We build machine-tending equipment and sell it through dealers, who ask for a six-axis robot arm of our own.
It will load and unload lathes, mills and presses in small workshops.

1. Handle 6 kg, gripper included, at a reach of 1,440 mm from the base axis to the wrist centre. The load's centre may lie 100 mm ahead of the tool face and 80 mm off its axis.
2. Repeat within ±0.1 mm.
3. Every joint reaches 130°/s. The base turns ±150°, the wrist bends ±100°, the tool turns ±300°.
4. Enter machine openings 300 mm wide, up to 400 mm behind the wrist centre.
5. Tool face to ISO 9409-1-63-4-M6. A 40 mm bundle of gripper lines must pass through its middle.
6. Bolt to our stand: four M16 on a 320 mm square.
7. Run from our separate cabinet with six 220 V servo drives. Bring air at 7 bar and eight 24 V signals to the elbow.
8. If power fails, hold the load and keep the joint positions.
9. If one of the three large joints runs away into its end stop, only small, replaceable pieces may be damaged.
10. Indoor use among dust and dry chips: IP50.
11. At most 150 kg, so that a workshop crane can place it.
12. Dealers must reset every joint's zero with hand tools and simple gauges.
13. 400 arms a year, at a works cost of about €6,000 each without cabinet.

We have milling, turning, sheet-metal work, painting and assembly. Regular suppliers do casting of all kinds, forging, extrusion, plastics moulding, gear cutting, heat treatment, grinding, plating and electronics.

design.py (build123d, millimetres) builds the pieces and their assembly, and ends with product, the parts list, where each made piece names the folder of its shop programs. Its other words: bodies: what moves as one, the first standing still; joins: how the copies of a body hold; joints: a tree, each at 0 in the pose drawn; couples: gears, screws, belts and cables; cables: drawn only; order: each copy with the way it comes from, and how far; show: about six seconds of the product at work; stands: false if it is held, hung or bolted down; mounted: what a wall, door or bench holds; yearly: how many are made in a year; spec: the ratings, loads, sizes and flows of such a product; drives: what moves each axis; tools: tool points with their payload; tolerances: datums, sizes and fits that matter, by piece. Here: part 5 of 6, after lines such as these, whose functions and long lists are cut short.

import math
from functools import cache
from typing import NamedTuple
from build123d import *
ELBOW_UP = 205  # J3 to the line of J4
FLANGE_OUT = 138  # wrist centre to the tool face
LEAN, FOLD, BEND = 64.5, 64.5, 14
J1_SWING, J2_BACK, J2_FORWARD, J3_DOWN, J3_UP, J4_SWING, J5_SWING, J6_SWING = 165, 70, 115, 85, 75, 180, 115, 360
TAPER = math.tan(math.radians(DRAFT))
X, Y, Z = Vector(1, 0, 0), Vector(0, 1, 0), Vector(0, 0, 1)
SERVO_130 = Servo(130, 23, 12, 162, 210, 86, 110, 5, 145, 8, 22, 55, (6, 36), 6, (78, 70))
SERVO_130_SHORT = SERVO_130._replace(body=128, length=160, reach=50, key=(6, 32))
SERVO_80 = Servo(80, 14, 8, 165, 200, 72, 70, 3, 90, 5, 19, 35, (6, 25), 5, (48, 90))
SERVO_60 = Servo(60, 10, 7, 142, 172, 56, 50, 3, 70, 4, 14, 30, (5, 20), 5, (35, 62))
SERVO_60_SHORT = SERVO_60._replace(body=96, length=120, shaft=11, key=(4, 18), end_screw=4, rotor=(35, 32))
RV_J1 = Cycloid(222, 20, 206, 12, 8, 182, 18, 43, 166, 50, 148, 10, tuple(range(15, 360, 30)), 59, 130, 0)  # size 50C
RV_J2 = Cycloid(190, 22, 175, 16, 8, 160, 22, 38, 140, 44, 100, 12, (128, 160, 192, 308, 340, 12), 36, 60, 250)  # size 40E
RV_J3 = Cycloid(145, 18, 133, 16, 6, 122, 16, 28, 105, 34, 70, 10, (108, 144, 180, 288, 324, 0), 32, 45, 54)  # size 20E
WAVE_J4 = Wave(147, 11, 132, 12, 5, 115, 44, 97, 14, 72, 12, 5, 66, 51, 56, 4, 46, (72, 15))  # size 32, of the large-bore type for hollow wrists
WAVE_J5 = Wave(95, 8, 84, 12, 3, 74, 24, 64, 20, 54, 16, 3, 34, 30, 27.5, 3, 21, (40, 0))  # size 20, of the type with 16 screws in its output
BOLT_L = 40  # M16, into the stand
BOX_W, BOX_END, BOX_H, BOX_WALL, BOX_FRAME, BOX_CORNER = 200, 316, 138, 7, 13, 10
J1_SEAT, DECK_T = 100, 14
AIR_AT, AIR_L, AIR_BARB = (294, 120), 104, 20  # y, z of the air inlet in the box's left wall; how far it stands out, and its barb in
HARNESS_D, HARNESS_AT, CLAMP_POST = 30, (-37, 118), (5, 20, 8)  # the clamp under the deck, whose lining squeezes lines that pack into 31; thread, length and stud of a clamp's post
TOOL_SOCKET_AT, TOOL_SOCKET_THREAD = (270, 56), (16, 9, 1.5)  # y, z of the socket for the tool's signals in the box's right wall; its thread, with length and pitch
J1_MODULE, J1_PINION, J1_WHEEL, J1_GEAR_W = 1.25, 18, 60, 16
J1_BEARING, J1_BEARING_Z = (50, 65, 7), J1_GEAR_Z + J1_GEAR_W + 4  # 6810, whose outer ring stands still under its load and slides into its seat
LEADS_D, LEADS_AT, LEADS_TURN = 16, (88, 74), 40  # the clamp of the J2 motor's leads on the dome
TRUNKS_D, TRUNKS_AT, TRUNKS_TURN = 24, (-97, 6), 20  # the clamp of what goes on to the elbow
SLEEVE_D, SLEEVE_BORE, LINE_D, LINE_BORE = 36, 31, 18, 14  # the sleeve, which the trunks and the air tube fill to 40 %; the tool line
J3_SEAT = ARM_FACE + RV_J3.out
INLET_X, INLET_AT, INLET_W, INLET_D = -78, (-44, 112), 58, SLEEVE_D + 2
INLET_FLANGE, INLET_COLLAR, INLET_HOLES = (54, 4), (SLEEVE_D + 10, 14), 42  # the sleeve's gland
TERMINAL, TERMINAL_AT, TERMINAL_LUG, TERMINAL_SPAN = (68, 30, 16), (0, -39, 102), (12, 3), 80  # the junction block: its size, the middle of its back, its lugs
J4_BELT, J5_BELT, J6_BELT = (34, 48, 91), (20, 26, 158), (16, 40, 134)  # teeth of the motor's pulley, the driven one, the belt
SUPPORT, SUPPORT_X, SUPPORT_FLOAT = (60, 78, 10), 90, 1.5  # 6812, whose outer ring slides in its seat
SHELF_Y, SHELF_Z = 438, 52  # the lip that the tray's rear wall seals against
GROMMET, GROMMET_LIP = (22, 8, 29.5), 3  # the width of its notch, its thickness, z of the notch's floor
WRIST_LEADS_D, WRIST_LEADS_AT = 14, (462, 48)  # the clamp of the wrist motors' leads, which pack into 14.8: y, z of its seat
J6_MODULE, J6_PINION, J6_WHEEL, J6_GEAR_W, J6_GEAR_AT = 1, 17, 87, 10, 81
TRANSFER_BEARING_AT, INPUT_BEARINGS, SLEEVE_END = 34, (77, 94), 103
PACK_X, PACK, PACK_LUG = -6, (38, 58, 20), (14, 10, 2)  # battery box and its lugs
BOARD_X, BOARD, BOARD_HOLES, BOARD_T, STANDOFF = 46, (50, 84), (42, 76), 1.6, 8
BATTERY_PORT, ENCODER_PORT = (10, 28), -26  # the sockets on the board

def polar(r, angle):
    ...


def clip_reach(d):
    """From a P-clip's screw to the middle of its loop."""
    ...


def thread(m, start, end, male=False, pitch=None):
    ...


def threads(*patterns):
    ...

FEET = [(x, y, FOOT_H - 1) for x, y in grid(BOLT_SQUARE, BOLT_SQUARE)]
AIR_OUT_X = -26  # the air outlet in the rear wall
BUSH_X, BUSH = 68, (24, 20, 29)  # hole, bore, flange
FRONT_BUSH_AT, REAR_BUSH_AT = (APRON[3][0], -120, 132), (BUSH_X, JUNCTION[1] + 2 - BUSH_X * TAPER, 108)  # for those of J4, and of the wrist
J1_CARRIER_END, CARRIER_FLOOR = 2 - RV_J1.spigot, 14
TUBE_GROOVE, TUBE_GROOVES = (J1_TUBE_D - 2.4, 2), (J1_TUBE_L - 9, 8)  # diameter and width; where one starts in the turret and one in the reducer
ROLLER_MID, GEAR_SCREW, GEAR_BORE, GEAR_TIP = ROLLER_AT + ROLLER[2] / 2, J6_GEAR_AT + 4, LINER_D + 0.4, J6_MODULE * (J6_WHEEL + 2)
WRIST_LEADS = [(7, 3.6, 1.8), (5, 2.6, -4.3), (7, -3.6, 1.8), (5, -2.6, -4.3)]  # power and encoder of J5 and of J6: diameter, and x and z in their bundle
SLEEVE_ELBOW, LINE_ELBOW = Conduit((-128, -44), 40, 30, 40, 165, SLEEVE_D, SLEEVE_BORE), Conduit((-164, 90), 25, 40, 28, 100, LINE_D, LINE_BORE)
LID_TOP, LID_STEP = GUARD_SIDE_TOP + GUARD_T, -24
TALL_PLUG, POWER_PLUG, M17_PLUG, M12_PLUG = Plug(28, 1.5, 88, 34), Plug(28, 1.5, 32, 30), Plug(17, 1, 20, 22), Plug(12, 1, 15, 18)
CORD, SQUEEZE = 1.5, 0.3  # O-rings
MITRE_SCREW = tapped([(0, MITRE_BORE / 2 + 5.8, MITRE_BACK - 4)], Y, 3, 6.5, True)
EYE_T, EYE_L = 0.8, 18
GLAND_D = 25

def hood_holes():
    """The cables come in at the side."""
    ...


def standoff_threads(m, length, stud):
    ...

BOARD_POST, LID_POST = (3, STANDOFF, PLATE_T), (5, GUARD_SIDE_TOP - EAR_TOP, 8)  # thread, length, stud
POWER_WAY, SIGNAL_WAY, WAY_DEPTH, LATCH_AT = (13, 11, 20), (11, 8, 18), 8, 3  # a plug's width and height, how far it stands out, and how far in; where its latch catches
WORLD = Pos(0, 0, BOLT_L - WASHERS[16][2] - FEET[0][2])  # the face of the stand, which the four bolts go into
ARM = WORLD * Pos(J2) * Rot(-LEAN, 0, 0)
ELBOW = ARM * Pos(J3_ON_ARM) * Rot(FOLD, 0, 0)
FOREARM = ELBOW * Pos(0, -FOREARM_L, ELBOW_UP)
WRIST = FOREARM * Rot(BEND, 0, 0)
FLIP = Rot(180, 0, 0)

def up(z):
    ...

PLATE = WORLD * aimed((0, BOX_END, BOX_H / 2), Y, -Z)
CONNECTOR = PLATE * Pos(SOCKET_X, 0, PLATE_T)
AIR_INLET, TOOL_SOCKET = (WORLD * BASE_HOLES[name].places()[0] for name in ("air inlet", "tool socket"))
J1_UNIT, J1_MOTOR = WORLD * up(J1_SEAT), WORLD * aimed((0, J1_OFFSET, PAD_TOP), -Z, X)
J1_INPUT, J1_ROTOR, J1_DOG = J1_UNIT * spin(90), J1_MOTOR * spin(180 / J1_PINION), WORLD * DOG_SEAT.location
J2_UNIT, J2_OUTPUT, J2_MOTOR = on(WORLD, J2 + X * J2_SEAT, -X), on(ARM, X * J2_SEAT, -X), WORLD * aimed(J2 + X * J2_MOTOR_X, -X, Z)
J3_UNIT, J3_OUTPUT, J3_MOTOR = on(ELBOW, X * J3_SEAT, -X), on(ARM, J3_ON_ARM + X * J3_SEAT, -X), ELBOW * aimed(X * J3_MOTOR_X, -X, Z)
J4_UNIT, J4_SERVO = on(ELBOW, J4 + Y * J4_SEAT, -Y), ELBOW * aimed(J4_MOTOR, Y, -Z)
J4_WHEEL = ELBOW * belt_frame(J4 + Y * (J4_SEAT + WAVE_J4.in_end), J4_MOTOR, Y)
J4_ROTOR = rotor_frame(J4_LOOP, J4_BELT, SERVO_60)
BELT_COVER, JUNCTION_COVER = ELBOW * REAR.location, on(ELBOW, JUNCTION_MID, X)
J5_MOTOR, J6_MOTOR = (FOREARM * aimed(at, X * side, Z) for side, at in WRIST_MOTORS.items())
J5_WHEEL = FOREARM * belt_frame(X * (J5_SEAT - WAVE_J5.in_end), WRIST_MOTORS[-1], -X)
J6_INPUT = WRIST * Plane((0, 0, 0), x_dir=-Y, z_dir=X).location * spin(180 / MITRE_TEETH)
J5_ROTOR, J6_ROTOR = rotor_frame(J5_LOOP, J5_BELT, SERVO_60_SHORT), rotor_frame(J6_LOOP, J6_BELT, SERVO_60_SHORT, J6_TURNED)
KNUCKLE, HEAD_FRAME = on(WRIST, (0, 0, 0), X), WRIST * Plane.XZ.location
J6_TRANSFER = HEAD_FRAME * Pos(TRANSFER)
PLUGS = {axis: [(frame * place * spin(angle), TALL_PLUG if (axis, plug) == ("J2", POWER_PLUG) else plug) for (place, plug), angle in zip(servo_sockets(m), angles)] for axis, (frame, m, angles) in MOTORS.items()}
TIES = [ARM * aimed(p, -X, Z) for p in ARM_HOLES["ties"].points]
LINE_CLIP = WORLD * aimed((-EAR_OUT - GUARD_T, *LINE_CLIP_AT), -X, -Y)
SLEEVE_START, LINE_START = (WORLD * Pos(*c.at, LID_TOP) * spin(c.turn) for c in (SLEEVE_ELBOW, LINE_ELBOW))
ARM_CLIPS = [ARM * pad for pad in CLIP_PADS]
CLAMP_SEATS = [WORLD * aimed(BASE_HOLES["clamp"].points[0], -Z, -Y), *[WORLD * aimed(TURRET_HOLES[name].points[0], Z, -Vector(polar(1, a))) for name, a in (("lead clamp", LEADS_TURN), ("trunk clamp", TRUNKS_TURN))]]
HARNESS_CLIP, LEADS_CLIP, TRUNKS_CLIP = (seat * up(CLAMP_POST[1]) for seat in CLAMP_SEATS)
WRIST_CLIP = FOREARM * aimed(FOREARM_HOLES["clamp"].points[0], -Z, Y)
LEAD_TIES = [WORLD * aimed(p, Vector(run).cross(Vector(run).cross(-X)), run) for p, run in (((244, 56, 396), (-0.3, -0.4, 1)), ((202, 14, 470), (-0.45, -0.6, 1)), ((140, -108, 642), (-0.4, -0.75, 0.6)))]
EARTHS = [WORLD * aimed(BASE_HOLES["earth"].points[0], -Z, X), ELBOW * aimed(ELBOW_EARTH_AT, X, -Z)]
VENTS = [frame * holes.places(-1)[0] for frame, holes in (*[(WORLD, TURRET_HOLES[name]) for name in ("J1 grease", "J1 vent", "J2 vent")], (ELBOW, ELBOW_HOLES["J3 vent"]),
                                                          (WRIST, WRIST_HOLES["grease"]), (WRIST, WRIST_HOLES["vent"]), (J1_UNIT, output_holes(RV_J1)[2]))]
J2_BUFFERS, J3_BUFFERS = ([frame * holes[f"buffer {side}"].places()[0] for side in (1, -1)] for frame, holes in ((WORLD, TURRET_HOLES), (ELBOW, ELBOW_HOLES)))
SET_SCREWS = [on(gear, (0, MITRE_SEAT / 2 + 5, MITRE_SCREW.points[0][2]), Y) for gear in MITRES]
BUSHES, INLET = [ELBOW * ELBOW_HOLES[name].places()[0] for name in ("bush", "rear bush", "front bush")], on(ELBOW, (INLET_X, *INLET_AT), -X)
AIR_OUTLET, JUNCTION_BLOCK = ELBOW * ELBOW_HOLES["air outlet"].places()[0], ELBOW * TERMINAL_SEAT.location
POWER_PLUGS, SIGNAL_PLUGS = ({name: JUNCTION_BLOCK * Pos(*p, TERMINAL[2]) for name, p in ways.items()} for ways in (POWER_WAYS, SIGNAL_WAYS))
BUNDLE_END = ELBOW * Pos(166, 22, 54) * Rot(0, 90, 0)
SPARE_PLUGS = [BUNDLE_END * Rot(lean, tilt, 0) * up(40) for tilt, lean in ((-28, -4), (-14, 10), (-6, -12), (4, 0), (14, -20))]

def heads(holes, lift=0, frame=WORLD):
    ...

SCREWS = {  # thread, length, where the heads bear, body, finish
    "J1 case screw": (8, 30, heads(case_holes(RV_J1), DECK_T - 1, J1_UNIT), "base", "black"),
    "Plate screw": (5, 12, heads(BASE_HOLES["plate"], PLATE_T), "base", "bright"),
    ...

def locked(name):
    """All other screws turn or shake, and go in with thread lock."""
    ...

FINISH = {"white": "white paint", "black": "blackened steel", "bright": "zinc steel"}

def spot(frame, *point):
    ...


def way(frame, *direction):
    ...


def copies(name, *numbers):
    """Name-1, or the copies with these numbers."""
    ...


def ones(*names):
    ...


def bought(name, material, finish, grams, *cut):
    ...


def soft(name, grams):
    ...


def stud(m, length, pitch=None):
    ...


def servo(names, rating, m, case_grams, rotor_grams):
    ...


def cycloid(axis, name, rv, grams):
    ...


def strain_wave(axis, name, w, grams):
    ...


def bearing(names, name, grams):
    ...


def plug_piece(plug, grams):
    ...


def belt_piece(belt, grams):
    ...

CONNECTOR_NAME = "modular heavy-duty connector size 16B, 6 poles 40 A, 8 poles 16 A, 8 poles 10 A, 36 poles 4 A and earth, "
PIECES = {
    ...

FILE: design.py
    **servo("J1 motor", "1.5 kW, 4.8 N m, peak 14.3 N m, 24 V brake 9 N m, with lip seal", SERVO_130_SHORT, 5400, 1300),
    **servo("J2 motor", "2 kW, 6.4 N m, peak 19 N m, 24 V brake 12 N m, with lip seal", SERVO_130, 6800, 1700),
    **servo("J3 motor", "1 kW, 3.2 N m, peak 9.6 N m, 24 V brake 3.2 N m, with lip seal", SERVO_80, 3100, 750),
    **servo("J4 motor", "400 W, 1.27 N m, peak 3.8 N m, 24 V brake 1.5 N m", SERVO_60, 1400, 350),
    **servo("Wrist motor", "200 W, 0.64 N m, peak 1.9 N m, 24 V brake 1.3 N m", SERVO_60_SHORT, 1000, 250),
    **cycloid("J1", "cycloidal reducer, hollow size 50C, 32.54 to 1, 490 N m, with main bearings and lip seal", RV_J1, (5000, 8800, 800)),
    **cycloid("J2", "cycloidal reducer size 40E, 121 to 1, 412 N m, with main bearings and lip seal", RV_J2, (3000, 5900, 400)),
    **cycloid("J3", "cycloidal reducer size 20E, 81 to 1, 167 N m, with main bearings and lip seal", RV_J3, (1500, 2800, 400)),
    **strain_wave("J4", "strain wave reducer, large-bore hollow type, size 32, 50 to 1, 76 N m, bore 46, with crossed roller bearing", WAVE_J4, (1700, 1500, 500)),
    **strain_wave("J5", "strain wave reducer, hollow type, size 20, 50 to 1, 25 N m, bore 21, with crossed roller bearing", WAVE_J5, (540, 600, 190)),
    **bearing("J1 bearing", "ball bearing 6810, 50 x 65 x 7, 6.6 kN", (28, 24)),
    **{f"Pinion bearing {part}": bought("drawn cup needle bearing HK2816, 28 x 35 x 16, 16.4 kN", "bearing steel", "ground steel", g) for part, g in (("cup", 14), ("needles", 16))},
    **bearing("Support bearing", "sealed ball bearing 6812-2RS, 60 x 78 x 10, 11.9 kN", (50, 53)),
    **bearing("Roller bearing", "crossed roller bearing RB7013, 70 x 100 x 13, split outer ring, 19.4 kN", (200, 150)),
    **{f"{name} {side} ring": {"bought": f"BEARING {size}"} for name, size in (("Shaft bearing", 6200), ("Nose bearing", 698)) for side in ("outer", "inner")},
    "J4 belt": belt_piece(J4_BELT, 14), "J5 belt": belt_piece(J5_BELT, 24), "J6 belt": belt_piece(J6_BELT, 21),
    "J4 motor pulley": bought(f"timing pulley HTD 5M, {J4_BELT[0]} teeth, flanged, bore 14, keyway", "aluminium", "aluminium", 80),
    **{f"{axis} motor pulley": bought(f"timing pulley HTD 5M, {belt[0]} teeth, flanged, bore 11, keyway", "aluminium", "aluminium", grams) for axis, belt, grams in (("J5", J5_BELT, 28), ("J6", J6_BELT, 20))},
    "J6 pulley": bought(f"timing pulley HTD 5M, {J6_BELT[1]} teeth, bore 10, keyway", "aluminium", "aluminium", 90),
    "Mitre gear": bought("mitre bevel gear, module 1.5, 16 teeth, case hardened, lapped as a pair, bore 8, keyway, M3 set screw hole", "alloy steel", "steel", 30, threads(MITRE_SCREW)),
    "Set screw, thread lock": {"bought": "ISO4026 M3x5"},
    "J1 gear key": bought("key 4 x 4 x 14, DIN 6885 form A", "steel C45", "steel", 2),
    "Pulley key": bought("key 3 x 3 x 10, DIN 6885 form A", "steel C45", "steel", 0.7),
    "Mitre key": bought("key 2 x 2 x 10, DIN 6885 form A", "steel C45", "steel", 0.3),
    "Dowel": {"bought": "ISO2338 4x12"},
    "Hub dowel": bought("hardened diamond locating pin 8 x 20, steel, shank m6, head f7", "bearing steel", "ground steel", 6.2),
    "Stop dowel": bought("hardened dowel pin 10 m6 x 30, steel, ISO 8734", "bearing steel", "ground steel", 18.5),
    "Mitre shim": bought("shim ring 8 x 14 x 0.5, steel, DIN 988", "steel", "steel", 0.4), "Nose shim": bought("shim ring 13 x 19 x 0.2, steel, DIN 988", "steel", "steel", 0.2),
    "Input seal": soft("rotary shaft seal 14 x 26 x 7, type A, nbr", 4),
    "Front seal": soft("rotary shaft seal 80 x 92 x 7, type A, nbr", 14), "Rear seal": soft("rotary shaft seal 50 x 62 x 7, type A, nbr", 9),
    **{name: {"bought": f"ORING {bore:g}x{CORD}"} for name, bore in (
        ("Tube O-ring", TUBE_GROOVE[0]), ("J1 output O-ring", RV_J1.seal_d), ("J2 output O-ring", RV_J2.seal_d), ("J3 output O-ring", RV_J3.seal_d),
        ("J2 case O-ring", RV_J2.body_d), ("J3 case O-ring", RV_J3.body_d), ("Motor O-ring", SERVO_130.pilot), ("J3 motor O-ring", SERVO_80.pilot))},
    "Grease plug": bought("screw plug DIN908 M10x1, steel, hexagon socket 5, with sealing ring", "mild steel S235", "white paint", 7, stud(10, 8, 1)),
    "Vent plug": bought("taper screw plug DIN906 M8x1, steel, hexagon socket 4", "mild steel S235", "white paint", 2, stud(8, 8, 1)),
    "Air coupling": bought("air inlet with hand slide valve, M10x1, barb for 8 x 6 tube, 10 bar", "aluminium", "blue plastic", 80, stud(10, 7, 1)),
    "Air outlet": bought("self-closing air quick coupling, nominal size 5, M10x1, barb for 8 x 6 tube, 10 bar", "brass", "zinc steel", 45, stud(10, 7, 1)),
    "Earth terminal": bought("insulated earth lug with an M5 eye, crimped, 2.5 mm2", "copper", "blue plastic", 1),
    **{name: bought(f"toothed lock washer DIN 6797 A, M{m}", "spring steel", "zinc steel", 0.2) for name, m in (("Earth washer", 5), ("Cover washer", 4))},
    "Socket": bought(CONNECTOR_NAME + "panel housing with latches", "aluminium", "grey paint", 260),
    "Hood": bought(CONNECTOR_NAME + "hood with two side entries", "aluminium", "grey paint", 330, [thread(GLAND_D, p, Vector(p) - hood_holes().out * 10, False, 1.5) for p in hood_holes().points]),
    "Tool socket": bought("panel connector M12, A-coded, 12 poles, 1.5 A, thread M16 x 1.5 with O-ring", "brass", "zinc steel", 22, stud(*TOOL_SOCKET_THREAD)),
    "Hood gland": bought("cable gland M25 x 1.5, cable 13 to 18 mm, nylon", "PA6", "black plastic", 20, stud(GLAND_D, 9, 1.5)),
    "Battery box": bought("encoder battery box with lid, two lithium primary cells ER17505, 3.6 V, lead and plug", "ABS", "black plastic", 68),
    "Standoff": bought("male-female hexagon standoff M3 x 8 + 4, brass", "brass", "brass", 1.6, standoff_threads(*BOARD_POST)),
    "Clamp post": bought("male-female hexagon standoff M5 x 20 + 8, 8 across flats, brass", "brass", "brass", 9, standoff_threads(*CLAMP_POST)),
    "Lid post": bought("male-female hexagon standoff M5 x 100 + 8, steel", "steel", "zinc steel", 42, standoff_threads(*LID_POST)),
    **{name: bought(f"bulkhead connector M{c.d} x 1.5 with conduit elbow", "PA6", "black plastic", 2 * c.d, stud(c.d, 10, 1.5)) for name, c in (("Sleeve elbow", SLEEVE_ELBOW), ("Line elbow", LINE_ELBOW))},
    **{name: bought(f"locknut M{c.d} x 1.5, nylon", "PA6", "black plastic", 4, [thread(c.d, (0, 0, 0), (0, 0, 6), False, 1.5)]) for name, c in (("Sleeve elbow nut", SLEEVE_ELBOW), ("Line elbow nut", LINE_ELBOW))},
    **{name: bought(f"rubber-lined conduit clamp, {d} mm, for an M5 screw", "steel", "black rubber", d / 2)
       for name, d in (("Line clip", LINE_D), ("Tie", LINE_D), ("Harness clamp", HARNESS_D), ("Lead clamp", LEADS_D), ("Trunk clamp", TRUNKS_D), ("Sleeve clip", SLEEVE_D), ("Wrist clamp", WRIST_LEADS_D))},
    "Cable tie": {**bought("cable tie 4.8 x 120, nylon, 220 N", "PA6", "white plastic", 0.8), "flexible": True},
    "Clip nut": {"bought": "ISO7040 M5"},
    "Cable bush": {**soft(f"rubber cable bush for a {BUSH[0]} mm hole", 3), "finish": "white plastic"},
    "Tray seal": {**soft("edge seal with bulb, EPDM, for sheet of 1 to 2 mm, 810 long", 22), "material": "rubber EPDM"},
    "Tray grommet": soft(f"slit rubber cable grommet for a {GROMMET[0]} mm notch, two leads of 7 and two of 5", 5),
    "Zero plug": {"bought": "ISO4026 M5x5"},
    "Sleeve gland": bought(f"conduit gland with square flange and clamping collar, for a {SLEEVE_D} mm conduit", "PA6", "white plastic", 22),
    "Junction block": bought("connector block for 4 power plugs of 6 poles, 16 A, 400 V, and 5 signal plugs of 12 poles, keyed", "PA6", "grey plastic", 40),
    "Junction power plug": bought("keyed latching plug, 6 poles, 16 A, 400 V", "PA6", "grey plastic", 5), "Junction signal plug": bought("keyed latching plug, 12 poles, 3 A", "PA6", "grey plastic", 3),
    "Spare plug": bought("keyed plug, 4 poles, on a tool signal lead", "PA6", "white plastic", 2),
    "J1 power plug": plug_piece(POWER_PLUG, 90), "J2 power plug": plug_piece(TALL_PLUG, 150), "M17 plug": plug_piece(M17_PLUG, 30), "M12 plug": plug_piece(M12_PLUG, 14),
    "Floor bolt": {"bought": f"ISO4762 M16x{BOLT_L}", "finish": FINISH["black"]},
    "Floor washer": {"bought": "ISO7089 M16", "finish": FINISH["black"]},
    **{f"{axis} hub washer": bought(f"hardened washer ISO7089 M{m}, 300 HV", "steel", FINISH["white"], g) for axis, m, g in (("J2", 12, 6.3), ("J3", 10, 3.6))},
    "J4 pulley washer": bought("large washer ISO7093 M5", "steel", "zinc steel", 1.5), "Pulley washer": bought("large washer ISO7093 M4", "steel", "zinc steel", 0.8),
    **{locked(name): {"bought": f"ISO4762 M{m}x{length}", "finish": FINISH[finish]} for name, (m, length, _, _, finish) in SCREWS.items()}}


def rings(name, k=1):
    return [f"{name} outer ring-{k}", f"{name} inner ring-{k}"]


def unit(axis):
    return [f"{axis} reducer {part}-1" for part in ("case", "output", "input")]


BODIES = {
    "base": ones("Base"),
    "turret": ones("Turret", "J1 reducer output", "J1 bearing outer ring", "J1 cable tube", "J1 output O-ring", "J1 motor", "J2 motor", "J2 reducer case", "J2 case O-ring", "Cable guard", "Guard lid",
                   "Sleeve elbow", "Sleeve elbow nut", "Line elbow", "Line elbow nut", "Line clip", "Clip nut", "Lead clamp", "J1 power plug", "J2 power plug")
    + copies("J2 buffer", 1, 2) + copies("Motor O-ring", 1, 2) + copies("Lid post", 1, 2) + copies("M17 plug", 1, 2) + copies("Tube O-ring", 1, 2) + copies("Vent plug", 1, 2, 3, 7)
    + copies("Clamp post", 2, 3) + copies("Clip nut", 4, 5) + copies("Cable tie", 1, 2, 3) + ones("J1 dog", "Hub dowel", "Stop dowel", "Pinion bearing cup", "Trunk clamp"),
    "J1 input": ones("J1 reducer input", "J1 gear key", "J1 centre gear", "J1 bearing inner ring"),
    "J1 rotor": ones("J1 motor rotor", "J1 pinion", "Pinion bearing needles"),
    "J2 rotor": ones("J2 motor rotor", "J2 reducer input"),
    "arm": ones("Lower arm", "J2 reducer output", "J2 output O-ring", "J3 reducer output", "J3 output O-ring") + copies("Stop block", 1, 2) + copies("Grease plug", 1, 2) + copies("Tie", 1, 2, 3)
    + copies("Hub dowel", 2, 3) + copies("Stop dowel", 2, 3) + copies("Sleeve clip", 1, 2) + copies("Clip nut", 2, 3) + copies("J2 hub washer", *range(1, 7)) + copies("J3 hub washer", *range(1, 7)),
    "J3 rotor": ones("J3 motor rotor", "J3 reducer input"),
    "elbow": ones("Elbow housing", "J3 reducer case", "J3 case O-ring", "J3 motor", "J3 motor O-ring", "J4 reducer case", "J4 motor", "Nut plate", "J4 belt", "Belt cover", "J4 cable tube", "Junction cover", "Junction block", "Sleeve gland", "Air outlet")
    + ["Vent plug-4"] + copies("Cable bush", 1, 2, 3) + copies("J3 buffer", 1, 2) + copies("M17 plug", 3, 4) + copies("M12 plug", 1, 2) + copies("Spare plug", 1, 2, 3, 4, 5)
    + ["Earth terminal-2", "Earth washer-2"] + copies("Cover washer", 1, 2, 3, 4) + copies("Junction power plug", 1, 2, 3, 4) + copies("Junction signal plug", 1, 2, 3, 4, 5),
    "J4 input": ones("J4 reducer input", "J4 pulley"),
    "J4 rotor": ones("J4 motor rotor", "J4 motor pulley", "J4 pulley washer"),
    "forearm": ones("Forearm", "J4 reducer output", "Left fork cover", "Right fork cover", "Motor tray", "Tray seal", "Tray grommet", "Zero plug", "J5 belt", "J6 belt", "J5 reducer case", "Support bearing outer ring", "Wrist clamp")
    + copies("Motor plate", 1, 2) + copies("Wrist motor", 1, 2) + copies("M17 plug", 5, 6) + copies("M12 plug", 3, 4) + ["Dowel-4"],
    "J5 input": ones("J5 reducer input", "J5 pulley"),
    "J5 rotor": ones("Wrist motor rotor", "J5 motor pulley", "Pulley washer"),
    "J6 rotor": ["Wrist motor rotor-2", "J6 motor pulley-1", "Pulley washer-2"],
    "wrist": ones("Wrist body", "Wrist ear", "J5 reducer output", "Support bearing inner ring", "Wrist sleeve", "Nose bearing outer ring", "Flange housing", "Roller bearing outer ring", "Bearing retainer", "Front seal", "Rear seal")
    + ones("Input seal", "Nose shim") + copies("Dowel", 1, 2, 3, 5) + copies("Vent plug", 5, 6) + copies("Shaft bearing outer ring", 1, 2, 3),
    "J6 input": ones("J6 input shaft", "Bearing spacer", "J6 pulley", "Pulley key", "Mitre gear", "Mitre shim", "Mitre key", "Set screw, thread lock") + copies("Shaft bearing inner ring", 1, 2) + ["Pulley washer-3"],
    "J6 transfer": ["J6 pinion shaft-1", "Mitre gear-2", "Mitre shim-2", "Mitre key-2", "Set screw, thread lock-2", "Shaft bearing inner ring-3", "Nose bearing inner ring-1"],
    "flange": ones("Tool flange", "J6 gear", "J6 gear ring", "J6 gear hub", "Flange liner", "Roller bearing inner ring") + copies("J6 gear spring", 1, 2, 3, 4)}
for screw_name, (_, _, screw_places, screw_body, _) in SCREWS.items():
    BODIES[screw_body] += copies(locked(screw_name), *range(1, len(screw_places) + 1))


def hinge(name, parent, body, frame, axis=Z, swing=None):
    return {"name": name, "type": "hinge", "on": parent, "moves": body, "at": spot(frame, 0, 0, 0), "axis": way(frame, *axis), **({"range": list(swing)} if swing else {})}


JOINTS = [
    hinge("J1", "base", "turret", J1_UNIT, Z, (-J1_SWING, J1_SWING)),
    hinge("J2", "turret", "arm", ARM, X, (LEAN - J2_BACK, LEAN + J2_FORWARD)),
    hinge("J3", "arm", "elbow", ELBOW, X, (-FOLD - J3_UP, J3_DOWN - FOLD)),
    hinge("J4", "elbow", "forearm", J4_UNIT, Z, (-J4_SWING, J4_SWING)),
    hinge("J5", "forearm", "wrist", WRIST, X, (-J5_SWING - BEND, J5_SWING - BEND)),
    hinge("J6", "wrist", "flange", HEAD_FRAME * up(ROLLER_MID), Z, (-J6_SWING, J6_SWING)),
    *[hinge(body, parent, body, frame) for body, parent, frame in (
        ("J1 input", "turret", WORLD * up(J1_BEARING_Z)), ("J1 rotor", "turret", J1_MOTOR * FLIP), ("J2 rotor", "turret", J2_MOTOR * FLIP), ("J3 rotor", "elbow", J3_MOTOR * FLIP),
        ("J4 input", "elbow", J4_WHEEL * FLIP), ("J4 rotor", "elbow", J4_ROTOR * FLIP), ("J5 input", "forearm", J5_WHEEL * FLIP), ("J5 rotor", "forearm", J5_ROTOR * FLIP),
        ("J6 transfer", "wrist", J6_TRANSFER * up(TRANSFER_BEARING_AT)), ("J6 input", "wrist", KNUCKLE * up(SUPPORT_X)), ("J6 rotor", "forearm", J6_ROTOR))]]
COUPLES = [
    *[{"follows": follows, "drive": axis, "ratio": ratio, "between": [f"{axis} reducer input-1", f"{axis} reducer output-1"], "unit": True}
      for follows, axis, ratio in (("J1 input", "J1", 31.54), ("J2 rotor", "J2", 121), ("J3 rotor", "J3", -81), ("J4 input", "J4", -50), ("J5 input", "J5", -50))],
    {"follows": "J1 rotor", "drive": "J1 input", "ratio": -J1_WHEEL / J1_PINION, "between": ["J1 pinion-1", "J1 centre gear-1"]},
    {"follows": "J4 rotor", "drive": "J4 input", "between": ["J4 motor pulley-1", "J4 pulley-1"], "belt": "J4 belt-1"},
    {"follows": "J5 rotor", "drive": "J5 input", "between": ["J5 motor pulley-1", "J5 pulley-1"], "belt": "J5 belt-1"},
    {"follows": "J6 transfer", "drive": "J6", "ratio": -J6_WHEEL / J6_PINION, "between": ["J6 pinion shaft-1", "J6 gear-1"]},
    {"follows": "J6 input", "drive": "J6 transfer", "ratio": -1, "between": ["Mitre gear-1", "Mitre gear-2"]},
    {"follows": "J6 rotor", "drive": "J6 input", "between": ["J6 motor pulley-1", "J6 pulley-1"], "belt": "J6 belt-1"}]  # this rotor also turns with J5, by the belt's ratio, and the controller allows for it
DRIVES = [{"joint": axis, "by": [f"{motor}-{k}", f"{motor} rotor-{k}"], "rated": rated, "peak": peak, "speed": speed, "brake": True, **({"with": "J5"} if axis == "J6" else {})}
          for axis, motor, k, rated, peak, speed in (("J1", "J1 motor", 1, 390, 1150, 163), ("J2", "J2 motor", 1, 410, 1020, 148), ("J3", "J3 motor", 1, 167, 410, 222),
                                                     ("J4", "J4 motor", 1, 60, 170, 250), ("J5", "Wrist motor", 1, 25, 56, 270), ("J6", "Wrist motor", 2, 7.4, 18, 337))]
PRESSED = [("J1 bearing inner ring-1", "J1 reducer input-1"), ("J1 centre gear-1", "J1 reducer input-1"), *[(bush, "Elbow housing-1") for bush in copies("Cable bush", 1, 2, 3)],
           ("Pinion bearing cup-1", "Turret-1"), ("Support bearing inner ring-1", "Wrist sleeve-1"), ("Shaft bearing outer ring-1", "Wrist sleeve-1"), ("Shaft bearing outer ring-2", "Wrist sleeve-1"),
           ("Shaft bearing outer ring-3", "Wrist body-1"), ("Shaft bearing inner ring-1", "J6 input shaft-1"), ("Shaft bearing inner ring-2", "J6 input shaft-1"), ("Shaft bearing inner ring-3", "J6 pinion shaft-1"),
           ("Nose bearing outer ring-1", "Flange housing-1"), ("Nose bearing inner ring-1", "J6 pinion shaft-1"),
           ("Flange liner-1", "Tool flange-1"), ("Front seal-1", "Bearing retainer-1"), ("Rear seal-1", "Wrist body-1"), ("Input seal-1", "Wrist sleeve-1"), ("Mitre gear-1", "J6 input shaft-1"), ("Mitre gear-2", "J6 pinion shaft-1"),
           *zip(copies("Dowel", 1, 2, 3, 4, 5), ["Wrist body-1"] * 3 + ["Forearm-1", "Wrist ear-1"]),
           *[pair for name in ("Hub dowel", "Stop dowel") for pair in zip(copies(name, 1, 2, 3), ("Turret-1", "Lower arm-1", "Lower arm-1"))]]


# ---------------------------------------------------------------- order of assembly
def put(what, frame=None, *direction, travel=130):
    """A step; what comes along the frame's z, or the direction given in that frame."""
    return {"put": [what] if isinstance(what, str) else what, **({"from": way(frame, *direction), "travel": travel} if frame else {})}


def group(name, frame, direction, *steps):
    """What is built aside, and the step that fits it."""
    return [{"group": name, "steps": [step for some in steps for step in (some if isinstance(some, list) else [some])]}, put("@" + name, frame, *direction, travel=260)]


def screw_in(*names):
    """One step for all screws of a name that point the same way."""
    steps = {}
    for name in names:
        for k, place in enumerate(SCREWS[name][2], 1):
            steps.setdefault((name, *[round(c, 3) + 0 for c in way(place)]), put([], place, travel=160))["put"].append(f"{locked(name)}-{k}")
    return list(steps.values())


def each(name, places, first=1, travel=130):
    """A step for each copy, along its own z."""
    return [put(f"{name}-{k}", place, travel=travel) for k, place in enumerate(places, first)]


def plug_in(*pairs):
    return [put(copy, place) for copy, (place, _) in pairs]


def wrist_motor(axis, k, frame, rotor):
    return group(f"{axis} motor", frame, Z, put([f"Wrist motor-{k}", f"Wrist motor rotor-{k}"]), put(f"Motor plate-{k}", frame), screw_in(f"{axis} motor screw"), put(f"{axis} motor pulley-1", rotor),
                 put(f"Pulley washer-{k}", rotor), screw_in(f"{axis} shaft screw"), plug_in(*zip((f"M17 plug-{k + 4}", f"M12 plug-{k + 2}"), PLUGS[axis])))


def clamp(name, k):
    return [put(f"Clamp post-{k}", CLAMP_SEATS[k - 1]), put(f"{name} clamp-1", CLAMP_SEATS[k - 1]), *screw_in(f"{name} clamp screw")]


def earth(k, screw):
    return [put(f"Earth terminal-{k}", EARTHS[k - 1]), put(f"Earth washer-{k}", EARTHS[k - 1]), *screw_in(screw)]


def through_mouth(copy, along, lift):
    """From its seat inside the lower arm along the tube, and out of the mouth."""
    return {"put": [copy], "path": [list(Vector(way(ARM, *direction)) * length) for direction, length in ((X, lift), (Z, along), (-X, 120))]}


def stretched(copy, how="wound"):
    # An endless belt is slipped on while its motor is slid in, an O-ring is stretched over its shaft, and an edge seal is led round its sheet
    return {"put": [copy], "in_place": how}


JUNCTION_PLUGS = copies("Junction power plug", 1, 2, 3, 4) + copies("Junction signal plug", 1, 2, 3, 4, 5)

# The joint faces of the wrist, the retainer's spigot and the rims of the fork covers get liquid gasket.
# The cycloidal reducers and the wrist are greased to four fifths through their plugs once they are closed; the strain wave units come greased and sealed.
# The shafts of the J1 to J3 motors stand in their reducers' grease rooms: each motor's own lip seal keeps the grease from its brake and encoder.
# The harness is drawn in before its clamps, plugs and covers close
ORDER = [
    put("Base-1"), put("Air coupling-1", AIR_INLET), put("Tool socket-1", TOOL_SOCKET), *earth(1, "Earth screw"),
    *group("J1 reducer", WORLD, Z, put(ones("J1 reducer case", "J1 reducer output")), put("J1 output O-ring-1", WORLD), put("Vent plug-7", VENTS[6]),
           group("J1 tube", WORLD, -Z, put("J1 cable tube-1"), stretched("Tube O-ring-2", "opened")), screw_in("J1 tube screw"), stretched("Tube O-ring-1", "opened")),
    *screw_in("J1 case screw"), *clamp("Harness", 1),
    # The reducer's hollow input comes loose. It stands on the press's table to take its gear and bearing, and then drops into the reducer.
    *group("centre gear", WORLD, Z, put("J1 reducer input-1"), put("J1 gear key-1", J1_INPUT, *X), put("J1 centre gear-1", WORLD), put(rings("J1 bearing"), WORLD)),
    *group("turret", WORLD, Z, put("Turret-1"), put(ones("Pinion bearing cup", "Pinion bearing needles"), WORLD), put(ones("Hub dowel", "Stop dowel"), WORLD, *-Z),
           put("J1 dog-1", J1_DOG), screw_in("Dog screw"), each("J2 buffer", J2_BUFFERS), screw_in("J2 buffer screw"), put(copies("Lid post", 1, 2), WORLD), each("Vent plug", VENTS[:3]), clamp("Lead", 2), clamp("Trunk", 3)),
    *screw_in("J1 output screw"),
    *group("J1 motor", WORLD, Z, put(ones("J1 motor", "J1 motor rotor")), put("Motor O-ring-1", J1_MOTOR), put("J1 pinion-1", J1_MOTOR), screw_in("J1 pinion screw")),
    *screw_in("J1 motor screw"), *plug_in(*zip(("J1 power plug-1", "M17 plug-1"), PLUGS["J1"])),
    {"group": "guard", "steps": [put("Cable guard-1"), put("Line clip-1", LINE_CLIP), *screw_in("Guard clip screw"), put("Clip nut-1", LINE_CLIP, *-Z)]},
    {"put": ["@guard"], "path": [[0, 0, 105], [-30, 0, 0], [0, 320, 0]]}, *screw_in("Guard screw"),
    {"group": "lid", "steps": [put("Guard lid-1"), put(ones("Sleeve elbow", "Line elbow"), WORLD), put(ones("Sleeve elbow nut", "Line elbow nut"), WORLD, *-Z)]},
    {"put": ["@lid"], "path": [[0, 0, 20], [-200, 0, 0]]}, *screw_in("Lid screw", "Spare screw"), *[{"put": [nut], "path": [[0, -9, 0], [30, 0, 0], [0, 0, 100]]} for nut in copies("Clip nut", 4, 5)],
    *group("J2 reducer", J2_UNIT, Z, put(unit("J2")), put("J2 case O-ring-1", J2_UNIT, *-Z), put("J2 output O-ring-1", J2_UNIT)), *screw_in("J2 case screw"),
    *group("J2 motor", J2_MOTOR, -Z, put(ones("J2 motor", "J2 motor rotor")), put("Motor O-ring-2", J2_MOTOR)), *screw_in("J2 motor screw", "J2 gear screw"),
    *plug_in(*zip(("J2 power plug-1", "M17 plug-2"), PLUGS["J2"])), *[stretched(tie, "tied") for tie in copies("Cable tie", 1, 2, 3)],
    *group("arm", ARM, -X, put("Lower arm-1"), put(copies("Hub dowel", 2, 3) + copies("Stop dowel", 2, 3), ARM, *X), put(copies("Stop block", 1, 2), ARM, *X), screw_in("Block screw"), put(copies("Grease plug", 1, 2), ARM, *-X), put(copies("Tie", 1, 2, 3), ARM, *-X), screw_in("Tie screw"),
           through_mouth("Sleeve clip-1", -85, 2), through_mouth("Sleeve clip-2", 52, 2), screw_in("Sleeve clip screw"), through_mouth("Clip nut-2", -85, 14), through_mouth("Clip nut-3", 52, 14)),
    put(copies("J2 hub washer", *range(1, 7)), ARM, *-X), *screw_in("J2 hub screw"),
    *group("elbow", ELBOW, X, put("Elbow housing-1"), each("J3 buffer", J3_BUFFERS), screw_in("J3 buffer screw"), each("Cable bush", BUSHES), put("Sleeve gland-1", INLET), screw_in("Gland screw"), put("Vent plug-4", VENTS[3]),
           put("Air outlet-1", AIR_OUTLET), put("Junction block-1", JUNCTION_BLOCK), screw_in("Junction block screw"), earth(2, "Elbow earth screw"),
           group("J3 reducer", J3_UNIT, Z, put(unit("J3")), put("J3 case O-ring-1", J3_UNIT, *-Z), put("J3 output O-ring-1", J3_UNIT)), screw_in("J3 case screw"),
           group("J3 motor", J3_MOTOR, -Z, put(ones("J3 motor", "J3 motor rotor")), put("J3 motor O-ring-1", J3_MOTOR), plug_in(*zip(("M17 plug-3", "M12 plug-1"), PLUGS["J3"]))),
           screw_in("J3 motor screw", "J3 gear screw")),
    put(copies("J3 hub washer", *range(1, 7)), ARM, *-X), *screw_in("J3 hub screw"),
    put(unit("J4"), ELBOW, *Y), *screw_in("J4 case screw"), put("J4 pulley-1", J4_WHEEL), *screw_in("J4 pulley screw"),
    *group("J4 motor", J4_SERVO, -Z, put(ones("J4 motor", "J4 motor rotor")), plug_in(*zip(("M17 plug-4", "M12 plug-2"), PLUGS["J4"]))), put("Nut plate-1", J4_SERVO), *screw_in("J4 motor screw"),
    put("J4 motor pulley-1", J4_SERVO), put("J4 pulley washer-1", J4_SERVO), *screw_in("J4 shaft screw"), stretched("J4 belt-1"),
    put("Belt cover-1", BELT_COVER), *screw_in("Belt cover screw"), put("J4 cable tube-1", BELT_COVER), *screw_in("J4 tube screw"),
    put(JUNCTION_PLUGS, JUNCTION_BLOCK), put("Junction cover-1", JUNCTION_COVER), put(copies("Cover washer", 1, 2, 3, 4), JUNCTION_COVER), *screw_in("Junction cover screw"),
    put(copies("Spare plug", 1, 2, 3, 4, 5), ELBOW, *X),
    *group("forearm", J4_UNIT, Z, put("Forearm-1"), put("Dowel-4", FOREARM, *Y)), *screw_in("J4 output screw"), put("Wrist clamp-1", WRIST_CLIP), *screw_in("Wrist clamp screw"),
    put(unit("J5"), FOREARM, *-X), *screw_in("J5 case screw"), put("J5 pulley-1", J5_WHEEL), *screw_in("J5 pulley screw"),
    {"group": "ear", "steps": [put("Wrist ear-1"), put("Dowel-5", WRIST, *-X)]}, {"put": ["@ear"], "path": [list(Vector(way(WRIST, *X)) * 20), list(Vector(way(WRIST, *-Y)) * 160)]}, *screw_in("Ear screw"),
    *group("wrist", HEAD_FRAME, Z, put("Wrist body-1"), put("Dowel-1", HEAD_FRAME, *-Z), put(copies("Dowel", 2, 3), HEAD_FRAME), put("Rear seal-1", HEAD_FRAME), each("Vent plug", VENTS[4:6], 5),
           group("pinion shaft", HEAD_FRAME, Z, put("J6 pinion shaft-1"), put(rings("Shaft bearing", 3), HEAD_FRAME, *-Z), put("Mitre shim-2", HEAD_FRAME, *-Z), put("Mitre key-2", J6_TRANSFER, *X), put("Mitre gear-2", HEAD_FRAME, *-Z),
                 put("Set screw, thread lock-2", SET_SCREWS[1]))),
    # The wrist body swivels on its dowel until the sleeve and its bearing have drawn the knuckle onto the line of J5; only then is its foot screwed down.
    *group("input shaft", KNUCKLE, Z, put("Wrist sleeve-1"), put(rings("Support bearing"), KNUCKLE, *-Z), put("Input seal-1", KNUCKLE), put(rings("Shaft bearing", 1), KNUCKLE, *-Z),
           group("mitre shaft", KNUCKLE, -Z, put("J6 input shaft-1"), put("Mitre shim-1", KNUCKLE, *-Z), put("Mitre key-1", J6_INPUT, *X), put("Mitre gear-1", KNUCKLE, *-Z), put("Set screw, thread lock-1", SET_SCREWS[0])),
           put("Bearing spacer-1", KNUCKLE), put(rings("Shaft bearing", 2), KNUCKLE), put("Pulley key-1", J6_INPUT, *X)),
    *screw_in("Sleeve screw", "Foot screw"), put("J6 pulley-1", KNUCKLE), put("Pulley washer-3", KNUCKLE), *screw_in("J6 pulley screw"),
    # The sprung ring goes on with its teeth in line with the J6 gear's, and a gauge pin laid in a gap of both rows keeps them so while the screws are tightened.
    # The ring meets the pinion first. With the J6 pulley held, the flange is turned against the springs by one tooth, either way, and the head is pushed home.
    *group("head", HEAD_FRAME, Z, put("Flange housing-1"), put("Nose shim-1", HEAD_FRAME, *-Z), put(rings("Nose bearing"), HEAD_FRAME, *-Z), put(rings("Roller bearing"), HEAD_FRAME), put("J6 gear-1", HEAD_FRAME, *-Z),
           group("sprung ring", HEAD_FRAME, -Z, put("J6 gear hub-1"), put("J6 gear ring-1", HEAD_FRAME), put(copies("J6 gear spring", 1, 2, 3, 4), HEAD_FRAME)),
           put("Tool flange-1", HEAD_FRAME), screw_in("J6 gear screw"), put("Flange liner-1", HEAD_FRAME)),
    *group("retainer", HEAD_FRAME, Z, put("Bearing retainer-1"), put("Front seal-1", HEAD_FRAME)), *screw_in("Housing screw"),
    *wrist_motor("J5", 1, J5_MOTOR, J5_ROTOR), *wrist_motor("J6", 2, J6_MOTOR, J6_ROTOR), *screw_in("Motor plate screw"), stretched("J5 belt-1"), stretched("J6 belt-1"),
    *group("tray", FOREARM, -Z, put("Motor tray-1"), put("Tray grommet-1", FOREARM), stretched("Tray seal-1")), *screw_in("Tray screw"),
    put("Zero plug-1", FOREARM, *-X), put("Left fork cover-1", FOREARM, *X), put("Right fork cover-1", FOREARM, *-X), *screw_in("Fork cover screw"),
    *group("connector plate", PLATE, Z, put("Connector plate-1"), put("Socket-1", PLATE), screw_in("Socket screw"), put("Battery box-1", PLATE, *-Z), screw_in("Battery screw"),
           put(copies("Standoff", 1, 2, 3, 4), PLATE, *-Z), put("Backup board-1", PLATE, *-Z), screw_in("Board screw")),
    *screw_in("Plate screw"), put("Hood-1", PLATE), put(copies("Hood gland", 1, 2), CONNECTOR, *hood_holes().out),
    *[{"put": [f"{name}-{k}"], "path": [[0, 0, 46], [x, y, 0]]} for name in ("Floor washer", "Floor bolt") for k, (x, y, _) in enumerate(FEET, 1)]]

# ---------------------------------------------------------------- cables
FRAMES = {"base": WORLD, "turret": WORLD, "arm": ARM, "elbow": ELBOW, "forearm": FOREARM}

def via(body, *points):
    """Points on a body, in its own frame: x, y, z and the way that the cable runs there."""
    return [[body, spot(FRAMES[body], *p[:3]), way(FRAMES[body], *p[3:])] for p in points]


def port(body, frame, point, direction):
    return [[body, spot(frame, *point), way(frame, *direction)]]


def into(body, axis, k):
    """Into the outlet of a motor's power plug (0) or encoder plug (1)."""
    place, plug = PLUGS[axis][k]
    return port(body, place, (0, plug.reach, plug.height), -Y)


def cable(d, *stretches, finish="black rubber"):
    return {"d": d, "finish": finish, "through": [point for stretch in stretches for point in stretch]}


def through(body, clip, sense=1, d=LINE_D, x=0, z=0):
    """Through a P-clip, so far off its middle."""
    return port(body, clip, tuple(clip_reach(d) + Vector(x, 0, z)), Y * sense)


J1_LOOP = [(-108, 0, 36, -90), (0, -112, 34, 0), (116, 0, 32, 90), (62, 104, 30, 180), (0, 46, 30, 270)]  # x, y, z and heading of the harness's loose turn under the deck


def up_j1(held, x, y, side, exit_z, bend, start):
    """From the connector box through the clamp, once round the base, up the tube of J1, and out at one side under the motor's seat: a metre in which to twist.
    held is the line's place in the clamp, x and y its place in the tube."""
    loop = [(u - x * math.sin(math.radians(a)), v + x * math.cos(math.radians(a)), z + y, *polar(1, a), 0) for u, v, z, a in J1_LOOP]
    return (start + through("base", HARNESS_CLIP, 1, HARNESS_D, *held) + via("base", *loop, (x, y, J1_SEAT + J1_CARRIER_END - 8, *Z))
            + via("turret", (x, y, exit_z - bend, *Z), (x + side * bend, y, exit_z, side, 0, 0)))


def pole(x, z):
    """From the socket, in a bow that lets the connector plate swing out for a change of battery."""
    return port("base", CONNECTOR, (x, BOX_H / 2 - z, -10), -Z) + via("base", (x - 8, 216, 10 + 0.7 * z, *-Y))


def trunk(x, z):
    """Through the clamp on the dome, and up into the sleeve."""
    return through("turret", TRUNKS_CLIP, 1, TRUNKS_D, -x, z) + via("turret", (SLEEVE_ELBOW.at[0] + 0.5 * x + 0.85 * z, SLEEVE_ELBOW.at[1] - 0.85 * x + 0.5 * z, LID_TOP - 10, *Z))


def tied(x):
    """From the clamp on the dome through the ties, up to the J2 motor."""
    return (through("turret", LEADS_CLIP, -1, LEADS_D, x) + via("turret", (186, 76 + x, 272, 1, 0.1, 0.8))
            + [point for tie in LEAD_TIES for point in port("turret", tie, (-x, 0, 0), Y)])


def from_block(name, k):
    """Out of a power plug (0) or a signal plug (1) on the junction block."""
    return port("elbow", (POWER_PLUGS, SIGNAL_PLUGS)[k][name], (0, 0, (POWER_WAY, SIGNAL_WAY)[k][2]), Z)


def out_of(bush, x, y):
    """Through one of the elbow's bushes, so far off its middle."""
    return port("elbow", BUSHES[bush], (x, y, -3), Z)


COIL_R, COIL_PITCH, COIL_START, COIL_QUARTERS = 33, 15, 548, 13  # the wrist's leads lie in a loose coil in the forearm's stem


def coil_point(x, z, angle, r, y, outward, forward):
    """A lead's place in the coil, at an angle from the top; outward and forward are its slopes."""
    out, round_about = Z.rotate(Axis.Y, angle), X.rotate(Axis.Y, angle)
    run = (round_about + out * outward - Y * forward).normalized()
    across = out.cross(run).normalized()
    return (*(out * r + Y * y + across * x + run.cross(across) * z), *run)


def down_j4(k):
    """Out of the rear of the junction box, forward through the tube of J4, and round the coil to the clamp: over a metre in which to twist. Then through the tray's grommet."""
    _, x, z = WRIST_LEADS[k]
    u, v = REAR_BUSH_AT[0] - x, REAR_BUSH_AT[2] - z
    coil = [(124, 26, COIL_START + 9.7, 0.5, 0.6), *[(180 + 90 * n, COIL_R, COIL_START - n * COIL_PITCH / 4, 0, COIL_PITCH / (2 * math.pi * COIL_R)) for n in range(COIL_QUARTERS + 1)]]
    return (via("elbow", (u, 28, v, *Y), (u, 46, v, *Y), ((u + x) / 2, 104 + z, (v + ELBOW_UP + z) / 2, x - u, 0, ELBOW_UP + z - v), (x, 46, ELBOW_UP + z, *-Y), (x, 0, ELBOW_UP + z, *-Y))
            + via("forearm", (x, COIL_START + 72, z, *-Y), *[coil_point(x, z, *station) for station in coil]) + through("forearm", WRIST_CLIP, -1, WRIST_LEADS_D, -x, -z)
            + via("forearm", (x, SHELF_Y, WRIST_LEADS_AT[1] - clip_reach(WRIST_LEADS_D).Z + z, *-Y)))


# The cabinet holds the six servo drives, each with its fuse and its motor's overload model, the 24 V supply, and the two-channel stop circuit, which takes the drives' torque away and lets the brakes close.
# Rails. The socket on the base takes the 18 phases on its 22 power poles, the 12 brake and 24 encoder cores on its 36 small ones, and the screens on its earthed frame:
#   motor phases, 220 V from one drive each: J1 9 A (27 A peak) and J2 11 A (18 A, limited by its drive), 1.5 mm2, on the 40 A poles; J3 5.5 A (12 A, limited by its drive, 1 mm2) and J4 2.8 A (8.4 A, 0.75 mm2) on the 16 A poles;
#     J5 1.6 A (3 A, limited by its drive) and J6 1.6 A (4.8 A), 0.5 mm2, on the 10 A poles; the three limits keep the motors within their reducers' peak torque
#   earth: a core in each motor's power lead, a lead from the socket to a screw in the base, and one from the junction block to a screw in the elbow
#   brakes, 24 V from each drive's brake output, in the motor's power lead: J1 and J2 0.9 A, J3 0.5 A, J4 to J6 0.3 A
#   encoders, 5 V 0.15 A and an RS-485 pair from each drive, in the motor's encoder lead
#   encoder backup, 3.6 V 0.3 mA from the battery box through the fuse of the backup board, in the same leads
#   tool signals, 24 V 1 A from the cabinet's I/O through the 12 poles of the tool socket: 24 V, 0 V and two signals for each of the five spare plugs
#   air, 7 bar, from the coupling on the base to the outlet on the elbow, where the tool's valve plugs in
# J1 and J2 have leads of their own. J3 to J6 share a power trunk and a signal trunk, which run with the air tube in one sleeve to the elbow.
# All are made for torsion of 180 degrees a metre: J1 has a metre of them in a loop under the deck, J4 in a coil in the forearm's stem.
# The sleeve and the tool line are soft conduits: what lies in them bends on four of its diameters or more. Sealant closes the bushes round their leads.
CABLES = [
    cable(14, up_j1((-3.4, 7.7), -7.5, -8.5, -1, 230, 43, pole(-8, 44)), trunk(5.5, 0)),  # power trunk
    cable(11, up_j1((-9.4, -3.2), -11.5, 4.5, -1, 228, 34, pole(-8, 62)), trunk(-7, 0)),  # signal trunk
    cable(8, up_j1((-3.8, -10.8), -4.5, 13, -1, 234, 27, via("base", (BOX_W / 2 - AIR_AT[1] * TAPER - AIR_BARB, AIR_AT[0], AIR_AT[1] - 0.5, *-X), (0, 226, 90, -0.6, -1, -0.4))), trunk(-2, 8.1), finish="blue plastic"),  # air
    cable(11, up_j1((8.7, 4.7), 8, -9.5, 1, 228, 34, pole(8, 44)), via("turret", (88, -8, 232, 1, 0.3, 0.3)), into("turret", "J1", 0)),
    cable(11, up_j1((5.4, -8.4), 12, 3, 1, 228, 34, pole(8, 62)), tied(-3), into("turret", "J2", 0)),
    cable(6, up_j1((12.1, -3.1), 8, 12.5, 1, 216, 20, pole(8, 80)), via("turret", (76, 16, 214, 1, 0, 0.1), (112, 10, 270, 0, -0.2, 1), (88, -8, 355, -0.3, -0.1, 1)), into("turret", "J1", 1)),
    cable(6, up_j1((-0.8, -2.5), 2, 8, 1, 232, 22, pole(-8, 80)), via("turret", (48, 15, 232, 1, 0.6, 0)), tied(5.5), via("turret", (146, -152, 640, 0.5, -0.4, -0.8), (178, -113, 574, 0.3, 0.2, -1)), into("turret", "J2", 1)),
    cable(SLEEVE_D, port("turret", SLEEVE_START, (0, SLEEVE_ELBOW.reach, SLEEVE_ELBOW.height), Y), via("turret", (-170, -198, 420, -0.1, -0.05, 1)),
          through("arm", ARM_CLIPS[0], 1, SLEEVE_D), via("arm", (-140, 44, 290, *Z)), through("arm", ARM_CLIPS[1], 1, SLEEVE_D), via("arm", (-182, 28, 600, -1, 0.2, 0.6)),
          via("elbow", (-272, 30, 30, -0.7, -1, 0.9), (-222, -66, 105, 1, -0.2, 0.3), (INLET_X - INLET_FLANGE[1] - INLET_COLLAR[1], *INLET_AT, *X), (J3_SEAT, *INLET_AT, *X))),
    *[cable(d, via("elbow", (J3_SEAT, INLET_AT[0] + y, INLET_AT[1] + z, *X), (TERMINAL_AT[0], INLET_AT[0] + 1.5 * y, TERMINAL_AT[2] + 4 + z, *X))) for d, y, z in ((14, -5.8, -2), (11, 7.2, -2))],  # the trunks' ends
    cable(8, via("elbow", (J3_SEAT, INLET_AT[0] + 2.8, INLET_AT[1] + 8, *X), (AIR_OUT_X - 4, -14, 112, 0.15, 1, -0.45)), port("elbow", AIR_OUTLET, (0, 0, -AIR_BARB), Z), finish="blue plastic"),  # the air tube's end
    cable(LINE_D, port("turret", LINE_START, (0, LINE_ELBOW.reach, LINE_ELBOW.height), Y), via("turret", (-235, 56, 297, -0.4, -1, -1), (-223, 14, 261, 0.9, -1, -0.5)), through("turret", LINE_CLIP), via("turret", (-221, -141, 306, -0.3, -0.9, 1), (-244, -194, 426, 0.3, 0.35, 1)),
          *[through("arm", clip) for clip in TIES], via("arm", (-196, 150, 700, 0, 0.8, 1))),  # tool line: an empty conduit for the user's leads, free at its end
    cable(7, from_block("J3", 0), out_of(0, -3, 5), via("elbow", (104, -56, 54, 1, 0, 0)), into("elbow", "J3", 0)),
    cable(5, from_block("J3", 1), out_of(0, 5, 4), via("elbow", (92, -46, 56, 1, 0, 0), (146, -52, 100, 1, -0.2, 0), (184, -54, 76, 0.5, 0.4, -1)), into("elbow", "J3", 1)),
    cable(7, from_block("J4", 0), via("elbow", (58, -90, 112, 0, -1, 0.6)), out_of(2, 3, -3), into("elbow", "J4", 0)),
    cable(5, from_block("J4", 1), via("elbow", (56, -92, 124, 0, -1, 0.45)), out_of(2, -4, 3), via("elbow", (100, -150, 142, -0.3, -1, 0.4)), into("elbow", "J4", 1)),
    cable(8, from_block("tool", 1), out_of(0, 0, -4.5), via("elbow", (104, -12, 52, 1, 0.9, 0)), port("elbow", BUNDLE_END, (0, 0, 0), Z)),  # tool signals
    *[cable(2.5, port("elbow", BUNDLE_END, (0, 0, 0), Z), port("elbow", plug, (0, 0, 0), Z), finish="white plastic") for plug in SPARE_PLUGS],
    cable(4, port("elbow", JUNCTION_BLOCK, (TERMINAL[0] / 2 - 2.5, -7, TERMINAL[2]), Z), port("elbow", EARTHS[1], (EYE_L, 0, 2.5), -X), finish="green plastic"),  # the elbow's earth, 2.5 mm2
    cable(7, from_block("J5", 0), down_j4(0), via("forearm", (30, 404, 62, 0.9, -0.7, 0.9), (54, 372, 88, 0, -1, 0.2)), into("forearm", "J5", 0)),
    cable(5, from_block("J5", 1), down_j4(1), via("forearm", (27, 410, 48, 0.9, -0.7, 0.8), (46, 388, 74, 0.2, -1, 0.4)), into("forearm", "J5", 1)),
    cable(7, from_block("J6", 0), down_j4(2), via("forearm", (-34, 394, 70, -0.6, -0.8, 0.8), (-54, 350, 94, *-Y), (-55, 316, 94, *-Y)), into("forearm", "J6", 0)),
    cable(5, from_block("J6", 1), down_j4(3), via("forearm", (-27, 392, 66, -0.5, -0.8, 0.9), (-45, 350, 94, *-Y), (-46, 292, 94, *-Y)), into("forearm", "J6", 1)),
    cable(6, port("base", TOOL_SOCKET, (0, 0, -TOOL_SOCKET_THREAD[1]), -Z), pole(-8, 62)[1:]),  # the tool's signals join the signal trunk
    cable(3, port("base", PLATE, (PACK_X + 11, -PACK[1] / 2, -PACK[2] / 2), -Y), via("base", (15, 288, 111, 1, -0.6, -0.15)), port("base", PLATE, (BOARD_X - BATTERY_PORT[0], -BATTERY_PORT[1], -STANDOFF - BOARD_T - 7), Z), finish="red plastic"),
    cable(4, port("base", PLATE, (BOARD_X, -ENCODER_PORT, -STANDOFF - BOARD_T - 7), -Z), port("base", PLATE, (0, 0, -48), (-1, -0.6, 0)), port("base", CONNECTOR, (0, -28, -10), Z)),  # backup supply
    cable(4, port("base", CONNECTOR, (0, -36, -10), -Z), via("base", (10, 230, 100, 0.3, -1, -0.3), (20, 170, 72, *-Y)), port("base", EARTHS[0], (EYE_L, 0, 2.5), -X), finish="green plastic"),  # earth, 2.5 mm2
    *[cable(d, port("base", gland, (0, 0, 30), Z), via("base", (-200 + 10 * k, 408, 70 - 40 * k, -1, 0.1, -0.5), (-315, 425 + 26 * k, d / 2, -1, 0.2, 0)))
      for k, (d, gland) in enumerate(zip((16, 13), heads(hood_holes(), 0, CONNECTOR)))]]  # to the cabinet

product = {
    "name": "Six-axis hollow-wrist loading robot, 6 kg, 1440 mm",
    "yearly": 400,
    "pieces": PIECES,
    "bodies": BODIES,
    "joins": [*[[*pair, "press"] for pair in PRESSED], ["Hood-1", "Socket-1", "snap"],  # the hood is drawn down by two lever latches
              *[[plug, "Junction block-1", "snap"] for plug in JUNCTION_PLUGS]],
    "joints": JOINTS,
    "couples": COUPLES,
    "drives": DRIVES,
    "tools": [{"on": "Tool flange-1", "at": spot(HEAD_FRAME, 0, 0, FLANGE_OUT), "payload_kg": 6}],
    "cables": CABLES,
    "order": ORDER,
    "show": [
        {"move": {"J1": 70, "J2": 75, "J3": -45, "J5": 45}, "seconds": 1.3},
        {"move": {"J2": 100, "J3": -55, "J5": 31, "J6": 90}, "seconds": 0.7},
        {"move": {"J2": 65, "J3": -50, "J5": 55}, "seconds": 0.7},
        {"move": {"J1": -100, "J3": -60, "J4": 90, "J5": 20, "J6": -90}, "seconds": 1.5},
        {"move": {"J2": 95, "J3": -92, "J5": -14}, "seconds": 0.7},
        {"move": {"J1": 0, "J2": 0, "J3": 0, "J4": 0, "J5": 0, "J6": 0}, "seconds": 1.5}],
